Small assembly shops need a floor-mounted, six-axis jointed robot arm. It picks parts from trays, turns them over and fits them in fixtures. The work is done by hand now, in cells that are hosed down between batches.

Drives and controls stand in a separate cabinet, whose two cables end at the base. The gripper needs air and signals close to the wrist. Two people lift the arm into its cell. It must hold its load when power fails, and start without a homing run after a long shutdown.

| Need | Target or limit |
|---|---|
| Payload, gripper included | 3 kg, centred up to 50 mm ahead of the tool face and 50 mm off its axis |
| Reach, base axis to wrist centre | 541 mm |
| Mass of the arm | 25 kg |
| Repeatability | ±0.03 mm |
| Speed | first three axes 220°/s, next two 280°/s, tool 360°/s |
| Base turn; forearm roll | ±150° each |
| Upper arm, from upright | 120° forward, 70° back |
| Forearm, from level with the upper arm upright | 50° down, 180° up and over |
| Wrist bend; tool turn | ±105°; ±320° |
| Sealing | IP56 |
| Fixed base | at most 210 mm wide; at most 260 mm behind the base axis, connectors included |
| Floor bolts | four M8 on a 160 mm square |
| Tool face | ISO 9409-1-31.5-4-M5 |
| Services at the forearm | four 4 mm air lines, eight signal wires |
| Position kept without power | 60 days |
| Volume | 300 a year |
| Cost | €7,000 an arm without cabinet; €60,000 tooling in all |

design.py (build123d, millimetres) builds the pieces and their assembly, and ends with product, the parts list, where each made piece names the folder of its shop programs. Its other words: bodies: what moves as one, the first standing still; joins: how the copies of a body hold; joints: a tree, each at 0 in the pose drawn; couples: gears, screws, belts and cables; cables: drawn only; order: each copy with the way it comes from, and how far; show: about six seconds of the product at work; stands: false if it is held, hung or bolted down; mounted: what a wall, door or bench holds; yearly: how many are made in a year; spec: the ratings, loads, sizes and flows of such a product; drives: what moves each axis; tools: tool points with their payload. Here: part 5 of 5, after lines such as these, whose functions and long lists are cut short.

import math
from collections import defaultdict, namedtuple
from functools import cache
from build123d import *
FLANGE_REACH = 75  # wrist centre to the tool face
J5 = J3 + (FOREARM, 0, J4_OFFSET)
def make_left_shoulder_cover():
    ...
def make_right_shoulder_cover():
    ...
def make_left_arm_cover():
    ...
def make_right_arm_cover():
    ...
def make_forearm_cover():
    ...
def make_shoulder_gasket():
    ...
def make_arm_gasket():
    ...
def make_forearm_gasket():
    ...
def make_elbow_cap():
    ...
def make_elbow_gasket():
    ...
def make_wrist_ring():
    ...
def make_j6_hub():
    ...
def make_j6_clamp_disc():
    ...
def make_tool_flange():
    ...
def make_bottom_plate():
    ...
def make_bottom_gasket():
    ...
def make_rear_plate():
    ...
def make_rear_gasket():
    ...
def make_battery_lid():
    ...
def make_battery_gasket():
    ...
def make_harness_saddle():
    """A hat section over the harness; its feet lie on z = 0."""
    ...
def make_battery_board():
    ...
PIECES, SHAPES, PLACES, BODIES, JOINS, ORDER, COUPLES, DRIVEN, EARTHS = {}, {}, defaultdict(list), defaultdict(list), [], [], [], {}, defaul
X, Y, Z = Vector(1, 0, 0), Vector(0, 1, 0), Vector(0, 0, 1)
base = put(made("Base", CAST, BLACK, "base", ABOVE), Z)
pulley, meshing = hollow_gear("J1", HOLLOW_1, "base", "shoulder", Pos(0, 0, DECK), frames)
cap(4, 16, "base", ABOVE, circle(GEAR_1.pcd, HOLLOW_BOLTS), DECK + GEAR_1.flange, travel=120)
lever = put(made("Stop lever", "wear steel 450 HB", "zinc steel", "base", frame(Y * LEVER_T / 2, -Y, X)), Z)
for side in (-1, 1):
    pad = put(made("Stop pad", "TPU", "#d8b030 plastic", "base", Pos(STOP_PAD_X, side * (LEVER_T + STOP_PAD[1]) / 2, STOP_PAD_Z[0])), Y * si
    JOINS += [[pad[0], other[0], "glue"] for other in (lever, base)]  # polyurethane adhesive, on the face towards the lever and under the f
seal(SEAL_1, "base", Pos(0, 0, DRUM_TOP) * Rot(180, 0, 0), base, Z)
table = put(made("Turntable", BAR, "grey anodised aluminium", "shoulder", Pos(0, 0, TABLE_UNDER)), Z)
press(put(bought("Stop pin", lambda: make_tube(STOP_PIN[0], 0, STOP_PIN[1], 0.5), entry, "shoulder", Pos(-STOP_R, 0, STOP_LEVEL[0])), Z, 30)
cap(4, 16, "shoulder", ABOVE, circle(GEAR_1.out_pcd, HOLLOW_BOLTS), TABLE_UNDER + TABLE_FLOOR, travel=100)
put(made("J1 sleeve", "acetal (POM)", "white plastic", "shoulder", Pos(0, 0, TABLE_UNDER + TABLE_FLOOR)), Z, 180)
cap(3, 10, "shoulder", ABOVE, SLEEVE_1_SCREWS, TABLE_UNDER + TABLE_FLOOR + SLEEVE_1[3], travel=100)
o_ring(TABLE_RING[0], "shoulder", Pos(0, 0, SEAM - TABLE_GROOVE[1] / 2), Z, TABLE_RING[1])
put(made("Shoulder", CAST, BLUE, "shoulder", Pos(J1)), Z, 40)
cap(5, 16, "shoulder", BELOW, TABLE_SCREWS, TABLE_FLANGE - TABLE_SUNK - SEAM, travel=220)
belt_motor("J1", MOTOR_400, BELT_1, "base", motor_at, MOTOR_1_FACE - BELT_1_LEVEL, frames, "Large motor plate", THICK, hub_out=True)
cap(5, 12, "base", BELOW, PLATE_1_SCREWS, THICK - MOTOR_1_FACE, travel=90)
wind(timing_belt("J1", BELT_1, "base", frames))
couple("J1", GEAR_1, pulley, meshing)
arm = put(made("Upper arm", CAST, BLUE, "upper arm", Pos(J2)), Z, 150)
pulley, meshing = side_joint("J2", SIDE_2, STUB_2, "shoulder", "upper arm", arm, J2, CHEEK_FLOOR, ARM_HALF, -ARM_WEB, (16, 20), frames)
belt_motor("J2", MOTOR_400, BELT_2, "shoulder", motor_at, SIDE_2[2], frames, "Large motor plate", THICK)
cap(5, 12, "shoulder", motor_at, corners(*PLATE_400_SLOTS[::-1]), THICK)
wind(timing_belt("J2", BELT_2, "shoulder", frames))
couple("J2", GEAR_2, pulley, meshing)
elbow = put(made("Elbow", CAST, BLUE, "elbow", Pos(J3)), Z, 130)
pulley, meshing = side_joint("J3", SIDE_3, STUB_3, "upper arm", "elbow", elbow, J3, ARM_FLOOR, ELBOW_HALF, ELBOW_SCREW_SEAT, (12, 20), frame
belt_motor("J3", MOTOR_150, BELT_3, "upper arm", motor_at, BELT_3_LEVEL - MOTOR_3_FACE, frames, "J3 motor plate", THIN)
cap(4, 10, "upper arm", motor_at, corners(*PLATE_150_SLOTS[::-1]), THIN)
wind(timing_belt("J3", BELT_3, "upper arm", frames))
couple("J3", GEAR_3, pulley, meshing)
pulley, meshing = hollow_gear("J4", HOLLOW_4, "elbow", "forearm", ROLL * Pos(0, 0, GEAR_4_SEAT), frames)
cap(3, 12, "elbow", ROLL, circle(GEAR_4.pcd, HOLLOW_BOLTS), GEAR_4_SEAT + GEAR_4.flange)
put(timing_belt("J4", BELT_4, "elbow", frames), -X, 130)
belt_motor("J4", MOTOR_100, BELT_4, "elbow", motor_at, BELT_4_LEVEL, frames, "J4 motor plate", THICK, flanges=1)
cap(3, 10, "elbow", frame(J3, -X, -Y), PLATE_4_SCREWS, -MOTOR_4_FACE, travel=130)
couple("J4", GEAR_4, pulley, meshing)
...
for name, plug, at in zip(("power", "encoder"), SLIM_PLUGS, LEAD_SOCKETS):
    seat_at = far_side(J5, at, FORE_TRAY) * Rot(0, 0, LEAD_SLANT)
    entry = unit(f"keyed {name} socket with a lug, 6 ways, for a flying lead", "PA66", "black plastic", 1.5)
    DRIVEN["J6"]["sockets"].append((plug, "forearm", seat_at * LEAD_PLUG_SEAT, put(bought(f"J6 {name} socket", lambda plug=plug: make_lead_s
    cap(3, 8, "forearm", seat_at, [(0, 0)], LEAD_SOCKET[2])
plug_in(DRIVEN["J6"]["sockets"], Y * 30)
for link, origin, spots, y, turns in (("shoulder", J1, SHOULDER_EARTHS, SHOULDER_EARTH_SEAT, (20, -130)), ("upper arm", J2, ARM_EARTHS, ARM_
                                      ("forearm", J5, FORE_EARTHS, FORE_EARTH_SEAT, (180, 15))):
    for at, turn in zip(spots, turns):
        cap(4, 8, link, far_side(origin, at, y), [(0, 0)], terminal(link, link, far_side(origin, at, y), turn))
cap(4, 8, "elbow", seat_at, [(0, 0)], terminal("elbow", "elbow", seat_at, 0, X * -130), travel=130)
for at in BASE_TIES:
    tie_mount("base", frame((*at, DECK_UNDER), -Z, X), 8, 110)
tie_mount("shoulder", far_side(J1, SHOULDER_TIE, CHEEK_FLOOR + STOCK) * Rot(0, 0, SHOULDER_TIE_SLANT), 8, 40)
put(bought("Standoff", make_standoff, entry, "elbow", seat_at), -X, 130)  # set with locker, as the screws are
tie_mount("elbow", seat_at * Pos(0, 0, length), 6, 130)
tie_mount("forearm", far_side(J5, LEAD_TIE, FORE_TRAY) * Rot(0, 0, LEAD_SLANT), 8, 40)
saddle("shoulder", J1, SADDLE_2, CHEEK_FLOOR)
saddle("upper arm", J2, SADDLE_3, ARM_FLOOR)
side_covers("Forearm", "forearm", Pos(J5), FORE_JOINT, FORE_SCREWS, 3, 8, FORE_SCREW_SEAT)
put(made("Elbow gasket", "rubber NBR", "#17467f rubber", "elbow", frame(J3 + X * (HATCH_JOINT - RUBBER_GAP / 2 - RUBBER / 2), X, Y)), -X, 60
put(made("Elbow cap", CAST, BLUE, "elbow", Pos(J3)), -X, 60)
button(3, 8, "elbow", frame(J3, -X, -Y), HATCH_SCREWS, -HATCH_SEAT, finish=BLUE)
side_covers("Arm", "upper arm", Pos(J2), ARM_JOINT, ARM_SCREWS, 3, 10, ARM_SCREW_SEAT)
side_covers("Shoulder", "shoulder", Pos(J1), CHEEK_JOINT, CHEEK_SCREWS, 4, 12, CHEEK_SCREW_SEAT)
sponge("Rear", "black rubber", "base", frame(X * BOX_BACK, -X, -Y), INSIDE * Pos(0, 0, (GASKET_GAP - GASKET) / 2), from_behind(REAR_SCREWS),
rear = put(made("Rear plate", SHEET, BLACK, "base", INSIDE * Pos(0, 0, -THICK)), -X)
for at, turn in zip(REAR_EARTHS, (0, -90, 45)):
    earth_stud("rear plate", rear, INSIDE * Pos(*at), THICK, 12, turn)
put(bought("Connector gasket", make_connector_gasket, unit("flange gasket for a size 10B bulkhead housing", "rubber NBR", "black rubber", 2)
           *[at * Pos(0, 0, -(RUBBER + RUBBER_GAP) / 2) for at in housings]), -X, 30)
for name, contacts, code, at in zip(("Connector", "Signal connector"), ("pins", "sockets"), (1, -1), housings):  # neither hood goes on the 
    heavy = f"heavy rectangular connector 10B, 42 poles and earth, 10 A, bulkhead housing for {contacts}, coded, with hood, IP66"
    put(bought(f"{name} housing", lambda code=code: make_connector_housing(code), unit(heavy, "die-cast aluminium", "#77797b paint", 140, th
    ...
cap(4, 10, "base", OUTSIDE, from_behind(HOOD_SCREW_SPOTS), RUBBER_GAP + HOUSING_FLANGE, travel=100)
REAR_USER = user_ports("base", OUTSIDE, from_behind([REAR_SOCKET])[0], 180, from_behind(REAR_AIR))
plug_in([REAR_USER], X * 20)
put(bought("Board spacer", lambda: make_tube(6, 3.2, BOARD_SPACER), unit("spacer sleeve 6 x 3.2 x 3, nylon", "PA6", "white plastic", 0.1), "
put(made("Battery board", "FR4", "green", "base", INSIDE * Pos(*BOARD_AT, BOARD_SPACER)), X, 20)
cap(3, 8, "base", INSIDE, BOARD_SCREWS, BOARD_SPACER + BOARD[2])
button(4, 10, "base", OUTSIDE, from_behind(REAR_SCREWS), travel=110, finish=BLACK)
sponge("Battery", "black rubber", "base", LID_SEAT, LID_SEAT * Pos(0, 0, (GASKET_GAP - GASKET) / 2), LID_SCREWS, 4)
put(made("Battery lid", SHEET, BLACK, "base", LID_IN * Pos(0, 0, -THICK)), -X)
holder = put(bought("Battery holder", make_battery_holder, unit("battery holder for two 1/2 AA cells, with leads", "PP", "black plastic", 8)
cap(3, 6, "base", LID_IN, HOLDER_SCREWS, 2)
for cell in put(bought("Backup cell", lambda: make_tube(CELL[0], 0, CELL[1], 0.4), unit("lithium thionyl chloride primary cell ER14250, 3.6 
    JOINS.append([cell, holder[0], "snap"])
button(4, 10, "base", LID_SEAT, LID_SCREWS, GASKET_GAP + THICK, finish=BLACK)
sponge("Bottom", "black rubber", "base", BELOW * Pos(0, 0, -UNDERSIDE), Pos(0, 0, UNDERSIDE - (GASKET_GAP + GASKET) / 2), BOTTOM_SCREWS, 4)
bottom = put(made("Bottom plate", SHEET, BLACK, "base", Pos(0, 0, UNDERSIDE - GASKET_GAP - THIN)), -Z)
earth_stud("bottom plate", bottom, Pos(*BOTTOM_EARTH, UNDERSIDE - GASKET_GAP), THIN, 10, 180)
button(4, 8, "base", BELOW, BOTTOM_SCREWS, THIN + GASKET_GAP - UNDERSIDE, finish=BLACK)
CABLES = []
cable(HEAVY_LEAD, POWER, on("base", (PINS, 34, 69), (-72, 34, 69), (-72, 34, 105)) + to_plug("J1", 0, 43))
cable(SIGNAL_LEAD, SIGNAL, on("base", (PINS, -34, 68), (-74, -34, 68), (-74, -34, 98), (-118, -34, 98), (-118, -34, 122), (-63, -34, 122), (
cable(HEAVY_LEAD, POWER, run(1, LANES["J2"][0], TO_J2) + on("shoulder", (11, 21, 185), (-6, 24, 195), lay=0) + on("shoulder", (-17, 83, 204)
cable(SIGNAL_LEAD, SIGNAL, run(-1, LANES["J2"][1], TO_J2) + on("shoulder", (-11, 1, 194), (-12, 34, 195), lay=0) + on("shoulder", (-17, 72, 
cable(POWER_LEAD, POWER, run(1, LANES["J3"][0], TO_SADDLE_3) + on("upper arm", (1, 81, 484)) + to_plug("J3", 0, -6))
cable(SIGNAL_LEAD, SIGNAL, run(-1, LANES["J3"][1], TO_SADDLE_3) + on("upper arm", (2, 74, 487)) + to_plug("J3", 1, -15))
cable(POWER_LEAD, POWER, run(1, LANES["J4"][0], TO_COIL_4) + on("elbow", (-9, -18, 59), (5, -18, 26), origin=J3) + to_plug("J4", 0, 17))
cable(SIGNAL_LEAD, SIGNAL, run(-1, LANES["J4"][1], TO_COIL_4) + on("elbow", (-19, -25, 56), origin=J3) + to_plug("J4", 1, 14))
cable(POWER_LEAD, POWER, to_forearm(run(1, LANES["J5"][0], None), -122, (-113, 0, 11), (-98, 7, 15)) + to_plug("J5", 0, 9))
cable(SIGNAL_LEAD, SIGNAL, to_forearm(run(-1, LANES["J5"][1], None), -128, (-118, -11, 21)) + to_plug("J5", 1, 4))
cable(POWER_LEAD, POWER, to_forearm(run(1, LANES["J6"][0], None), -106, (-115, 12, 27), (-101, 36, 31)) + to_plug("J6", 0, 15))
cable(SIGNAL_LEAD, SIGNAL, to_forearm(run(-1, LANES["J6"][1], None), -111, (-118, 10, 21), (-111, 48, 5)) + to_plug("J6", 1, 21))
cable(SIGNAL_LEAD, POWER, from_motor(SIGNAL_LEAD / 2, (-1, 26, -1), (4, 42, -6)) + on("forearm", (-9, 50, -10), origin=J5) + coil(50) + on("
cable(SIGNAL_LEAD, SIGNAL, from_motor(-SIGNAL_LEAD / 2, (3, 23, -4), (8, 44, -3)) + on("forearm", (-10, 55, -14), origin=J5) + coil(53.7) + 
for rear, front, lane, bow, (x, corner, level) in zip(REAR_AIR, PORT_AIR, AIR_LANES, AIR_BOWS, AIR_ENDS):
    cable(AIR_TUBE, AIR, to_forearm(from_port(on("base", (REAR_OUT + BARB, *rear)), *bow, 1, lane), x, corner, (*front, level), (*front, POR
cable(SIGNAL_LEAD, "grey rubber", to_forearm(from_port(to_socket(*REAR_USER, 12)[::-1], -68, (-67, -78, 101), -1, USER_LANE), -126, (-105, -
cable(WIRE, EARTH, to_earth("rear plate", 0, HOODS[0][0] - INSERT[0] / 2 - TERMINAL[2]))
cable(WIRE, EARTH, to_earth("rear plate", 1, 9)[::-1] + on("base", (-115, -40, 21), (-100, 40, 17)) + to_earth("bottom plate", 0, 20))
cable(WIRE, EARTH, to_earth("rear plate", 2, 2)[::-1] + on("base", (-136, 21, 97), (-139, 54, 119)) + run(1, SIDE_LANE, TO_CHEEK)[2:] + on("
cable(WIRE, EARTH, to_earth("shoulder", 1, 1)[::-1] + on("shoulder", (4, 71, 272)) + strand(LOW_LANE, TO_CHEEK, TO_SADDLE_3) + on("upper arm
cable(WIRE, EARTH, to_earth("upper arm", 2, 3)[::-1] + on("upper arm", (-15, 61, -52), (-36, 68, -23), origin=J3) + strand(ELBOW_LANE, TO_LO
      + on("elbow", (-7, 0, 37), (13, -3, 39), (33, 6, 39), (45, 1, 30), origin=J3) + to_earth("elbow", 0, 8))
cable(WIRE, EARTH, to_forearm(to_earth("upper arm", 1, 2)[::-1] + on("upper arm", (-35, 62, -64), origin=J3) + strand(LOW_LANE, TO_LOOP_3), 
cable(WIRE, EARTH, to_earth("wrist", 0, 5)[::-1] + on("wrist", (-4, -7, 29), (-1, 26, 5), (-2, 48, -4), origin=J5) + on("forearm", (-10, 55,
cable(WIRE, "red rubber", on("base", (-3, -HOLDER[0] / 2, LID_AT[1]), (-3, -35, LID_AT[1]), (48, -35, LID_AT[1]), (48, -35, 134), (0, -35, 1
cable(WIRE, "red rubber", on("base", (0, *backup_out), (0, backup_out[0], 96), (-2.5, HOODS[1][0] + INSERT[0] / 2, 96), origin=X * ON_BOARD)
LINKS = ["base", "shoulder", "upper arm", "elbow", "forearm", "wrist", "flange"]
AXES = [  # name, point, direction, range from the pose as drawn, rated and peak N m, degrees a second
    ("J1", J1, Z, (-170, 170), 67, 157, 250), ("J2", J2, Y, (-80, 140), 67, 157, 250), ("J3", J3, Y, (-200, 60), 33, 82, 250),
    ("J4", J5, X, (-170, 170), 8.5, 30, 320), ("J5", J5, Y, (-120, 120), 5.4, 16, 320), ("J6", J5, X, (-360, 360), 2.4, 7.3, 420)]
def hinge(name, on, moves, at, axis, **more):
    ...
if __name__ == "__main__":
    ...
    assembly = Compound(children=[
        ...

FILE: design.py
        PLACES["Wrist ring"][0] * make_wrist_ring(),  # Wrist ring-1
        PLACES["Shaft seal 50x58"][0] * SHAPES["Shaft seal 50x58"](),  # Shaft seal 50x58-1
        PLACES["J6 bearing outer ring"][0] * SHAPES["J6 bearing outer ring"](),  # J6 bearing outer ring-1
        PLACES["J6 bearing inner ring"][0] * SHAPES["J6 bearing inner ring"](),  # J6 bearing inner ring-1
        PLACES["J6 hub"][0] * make_j6_hub(),  # J6 hub-1
        PLACES["J6 clamp disc"][0] * make_j6_clamp_disc(),  # J6 clamp disc-1
        *[at * SHAPES["Dowel pin"]() for at in PLACES["Dowel pin"]],  # Dowel pin
        PLACES["J6 gear flexspline"][0] * SHAPES["J6 gear flexspline"](),  # J6 gear flexspline-1
        *[at * SHAPES["Bright screw M3x30"]() for at in PLACES["Bright screw M3x30"]],  # Bright screw M3x30
        PLACES["Tool flange"][0] * make_tool_flange(),  # Tool flange-1
        *[at * SHAPES["Bright screw M3x10"]() for at in PLACES["Bright screw M3x10"]],  # Bright screw M3x10
        *[at * SHAPES["Encoder plug"]() for at in PLACES["Encoder plug"]],  # Encoder plug
        *[at * SHAPES["Motor plug"]() for at in PLACES["Motor plug"]],  # Motor plug
        *[at * SHAPES["Slim encoder plug"]() for at in PLACES["Slim encoder plug"]],  # Slim encoder plug
        *[at * SHAPES["Slim motor plug"]() for at in PLACES["Slim motor plug"]],  # Slim motor plug
        *[at * SHAPES["User socket"]() for at in PLACES["User socket"]],  # User socket
        *[at * SHAPES["Air union"]() for at in PLACES["Air union"]],  # Air union
        *[at * SHAPES["User plug"]() for at in PLACES["User plug"]],  # User plug
        PLACES["J6 power socket"][0] * SHAPES["J6 power socket"](),  # J6 power socket-1
        PLACES["J6 encoder socket"][0] * SHAPES["J6 encoder socket"](),  # J6 encoder socket-1
        *[at * SHAPES["Cap screw M4x8"]() for at in PLACES["Cap screw M4x8"]],  # Cap screw M4x8
        *[at * SHAPES["Tie mount"]() for at in PLACES["Tie mount"]],  # Tie mount
        PLACES["Standoff"][0] * SHAPES["Standoff"](),  # Standoff-1
        *[at * SHAPES["Button screw M4x6"]() for at in PLACES["Button screw M4x6"]],  # Button screw M4x6
        *[at * make_harness_saddle() for at in PLACES["Harness saddle"]],  # Harness saddle
        *[at * SHAPES["Cap screw M3x6"]() for at in PLACES["Cap screw M3x6"]],  # Cap screw M3x6
        *[at * make_forearm_gasket() for at in PLACES["Forearm gasket"]],  # Forearm gasket
        *[at * SHAPES["Shim ring 3x6"]() for at in PLACES["Shim ring 3x6"]],  # Shim ring 3x6
        *[at * make_forearm_cover() for at in PLACES["Forearm cover"]],  # Forearm cover
        *[at * SHAPES["Cover screw M3x8"]() for at in PLACES["Cover screw M3x8"]],  # Cover screw M3x8
        PLACES["Elbow gasket"][0] * make_elbow_gasket(),  # Elbow gasket-1
        PLACES["Elbow cap"][0] * make_elbow_cap(),  # Elbow cap-1
        *[at * make_arm_gasket() for at in PLACES["Arm gasket"]],  # Arm gasket
        PLACES["Left arm cover"][0] * make_left_arm_cover(),  # Left arm cover-1
        *[at * SHAPES["Cover screw M3x10"]() for at in PLACES["Cover screw M3x10"]],  # Cover screw M3x10
        PLACES["Right arm cover"][0] * make_right_arm_cover(),  # Right arm cover-1
        *[at * make_shoulder_gasket() for at in PLACES["Shoulder gasket"]],  # Shoulder gasket
        *[at * SHAPES["Shim ring 4x8"]() for at in PLACES["Shim ring 4x8"]],  # Shim ring 4x8
        PLACES["Left shoulder cover"][0] * make_left_shoulder_cover(),  # Left shoulder cover-1
        *[at * SHAPES["Cover screw M4x12"]() for at in PLACES["Cover screw M4x12"]],  # Cover screw M4x12
        PLACES["Right shoulder cover"][0] * make_right_shoulder_cover(),  # Right shoulder cover-1
        PLACES["Rear gasket"][0] * make_rear_gasket(),  # Rear gasket-1
        PLACES["Rear plate"][0] * make_rear_plate(),  # Rear plate-1
        *[at * SHAPES["Long earth stud"]() for at in PLACES["Long earth stud"]],  # Long earth stud
        *[at * SHAPES["Earth nut"]() for at in PLACES["Earth nut"]],  # Earth nut
        *[at * SHAPES["Connector gasket"]() for at in PLACES["Connector gasket"]],  # Connector gasket
        PLACES["Connector housing"][0] * SHAPES["Connector housing"](),  # Connector housing-1
        PLACES["Connector hood"][0] * SHAPES["Connector hood"](),  # Connector hood-1
        PLACES["Connector insert"][0] * SHAPES["Connector insert"](),  # Connector insert-1
        *[at * SHAPES["Cap screw M3x16"]() for at in PLACES["Cap screw M3x16"]],  # Cap screw M3x16
        PLACES["Signal connector housing"][0] * SHAPES["Signal connector housing"](),  # Signal connector housing-1
        PLACES["Signal connector hood"][0] * SHAPES["Signal connector hood"](),  # Signal connector hood-1
        PLACES["Signal connector insert"][0] * SHAPES["Signal connector insert"](),  # Signal connector insert-1
        *[at * SHAPES["Board spacer"]() for at in PLACES["Board spacer"]],  # Board spacer
        PLACES["Battery board"][0] * make_battery_board(),  # Battery board-1
        *[at * SHAPES["Cover screw M4x10"]() for at in PLACES["Cover screw M4x10"]],  # Cover screw M4x10
        PLACES["Battery gasket"][0] * make_battery_gasket(),  # Battery gasket-1
        PLACES["Battery lid"][0] * make_battery_lid(),  # Battery lid-1
        PLACES["Battery holder"][0] * SHAPES["Battery holder"](),  # Battery holder-1
        *[at * SHAPES["Backup cell"]() for at in PLACES["Backup cell"]],  # Backup cell
        PLACES["Bottom gasket"][0] * make_bottom_gasket(),  # Bottom gasket-1
        PLACES["Bottom plate"][0] * make_bottom_plate(),  # Bottom plate-1
        PLACES["Earth stud"][0] * SHAPES["Earth stud"](),  # Earth stud-1
        *[at * SHAPES["Cover screw M4x8"]() for at in PLACES["Cover screw M4x8"]],  # Cover screw M4x8
    ])

product = {
    "name": "Six-axis industrial arm, 3 kg, 541 mm",
    "yearly": 300,
    "pieces": PIECES,
    "bodies": {name: BODIES[name] for name in [*LINKS, *sorted(set(BODIES) - set(LINKS))]},
    "joins": JOINS,
    "joints": [*(hinge(name, LINKS[k], LINKS[k + 1], at, axis, range=list(span)) for k, (name, at, axis, span, *_) in enumerate(AXES)),
               *(hinge(f"{name} input", LINKS[k], f"{name} input", at, axis) for k, (name, at, axis, *_) in enumerate(AXES[:5])),
               *(hinge(f"{name} rotor", LINKS[k], f"{name} rotor", DRIVEN[name]["motor"].position, axis) for k, (name, _, axis, *_) in enumerate(AXES))],
    "couples": COUPLES,
    "drives": [{"joint": name, "by": DRIVEN[name]["by"], "rated": rated, "peak": peak, "speed": speed, "brake": True} for name, _, _, _, rated, peak, speed in AXES],
    "tools": [{"on": "Tool flange-1", "at": list(J5 + X * FLANGE_REACH), "payload_kg": 3}],

    # Servo drivers, contactors and the stop circuit are in the cabinet; its two cables end at the rear plate.
    # The stop button opens the contactors in the 320 V rail and drops the brake rail, so the brakes close.
    # Rails: 320 V DC link, 12 A peak, from 230 V mains, to six PWM drivers; 24 V, 1.8 A to six brakes, one relay output each;
    #   5 V, 0.6 A encoders, from their drivers; 3.6 V, 0.2 mA encoder backup, from two cells on the battery lid, through the battery board.
    # Power connector (pins) -> screened orange leads (U, V, W, earth, brake pair) with oblong plugs: J1, J2 2.8 A, 9.8 A peak, 0.5 mm2;
    #   J3 1.5 A, 5.2 A peak, J4 1.1 A, 3.9 A peak, J5 0.9 A, 3.2 A peak, J6 0.4 A, 1.2 A peak, 0.25 mm2. J6's two plugs lie behind the far forearm cover.
    # Its earth pin -> the rear plate's main earth stud. From a stud or screw of its own, under a lock washer, a 1.5 mm2 wire goes to the bottom plate,
    #   and one from link to link up to the wrist (0.04 ohm); base and covers are earthed through their screws and shim rings, on faces that are masked from paint.
    # Signal connector (sockets) -> green leads (5 V, serial pair, backup pair, screen) with round plugs, one to each encoder; red leads bring it the backup.
    # The user's grey lead (8 x 0.14 mm2, 30 V, 1 A) and four air tubes run from the rear plate to the forearm.
    "cables": CABLES,
    "order": ORDER,
    "show": [{"move": {"J1": -60, "J2": 45, "J3": -10, "J5": 55}, "seconds": 1.2},
             {"move": {"J2": 62, "J3": -12, "J5": 40, "J6": 90}, "seconds": 0.7},
             {"move": {"J2": 10, "J3": -20, "J5": 70}, "seconds": 0.8},
             {"move": {"J1": 115, "J2": 40, "J3": -30, "J4": 90, "J5": -50, "J6": -180}, "seconds": 1.6},
             {"move": {"J2": 55, "J3": -50, "J4": 0, "J5": 85, "J6": 180}, "seconds": 0.9},
             {"move": {"J1": 0, "J2": 0, "J3": 0, "J4": 0, "J5": 0, "J6": 0}, "seconds": 1.3}],
    "stands": False,
    "mounted": ["Base-1"],
    "spec": {"grams": 25000, "ip": 56, "mates": [["Tool flange-1", "PCD 31.5"], ["Base-1", "holes 160"]]},
}
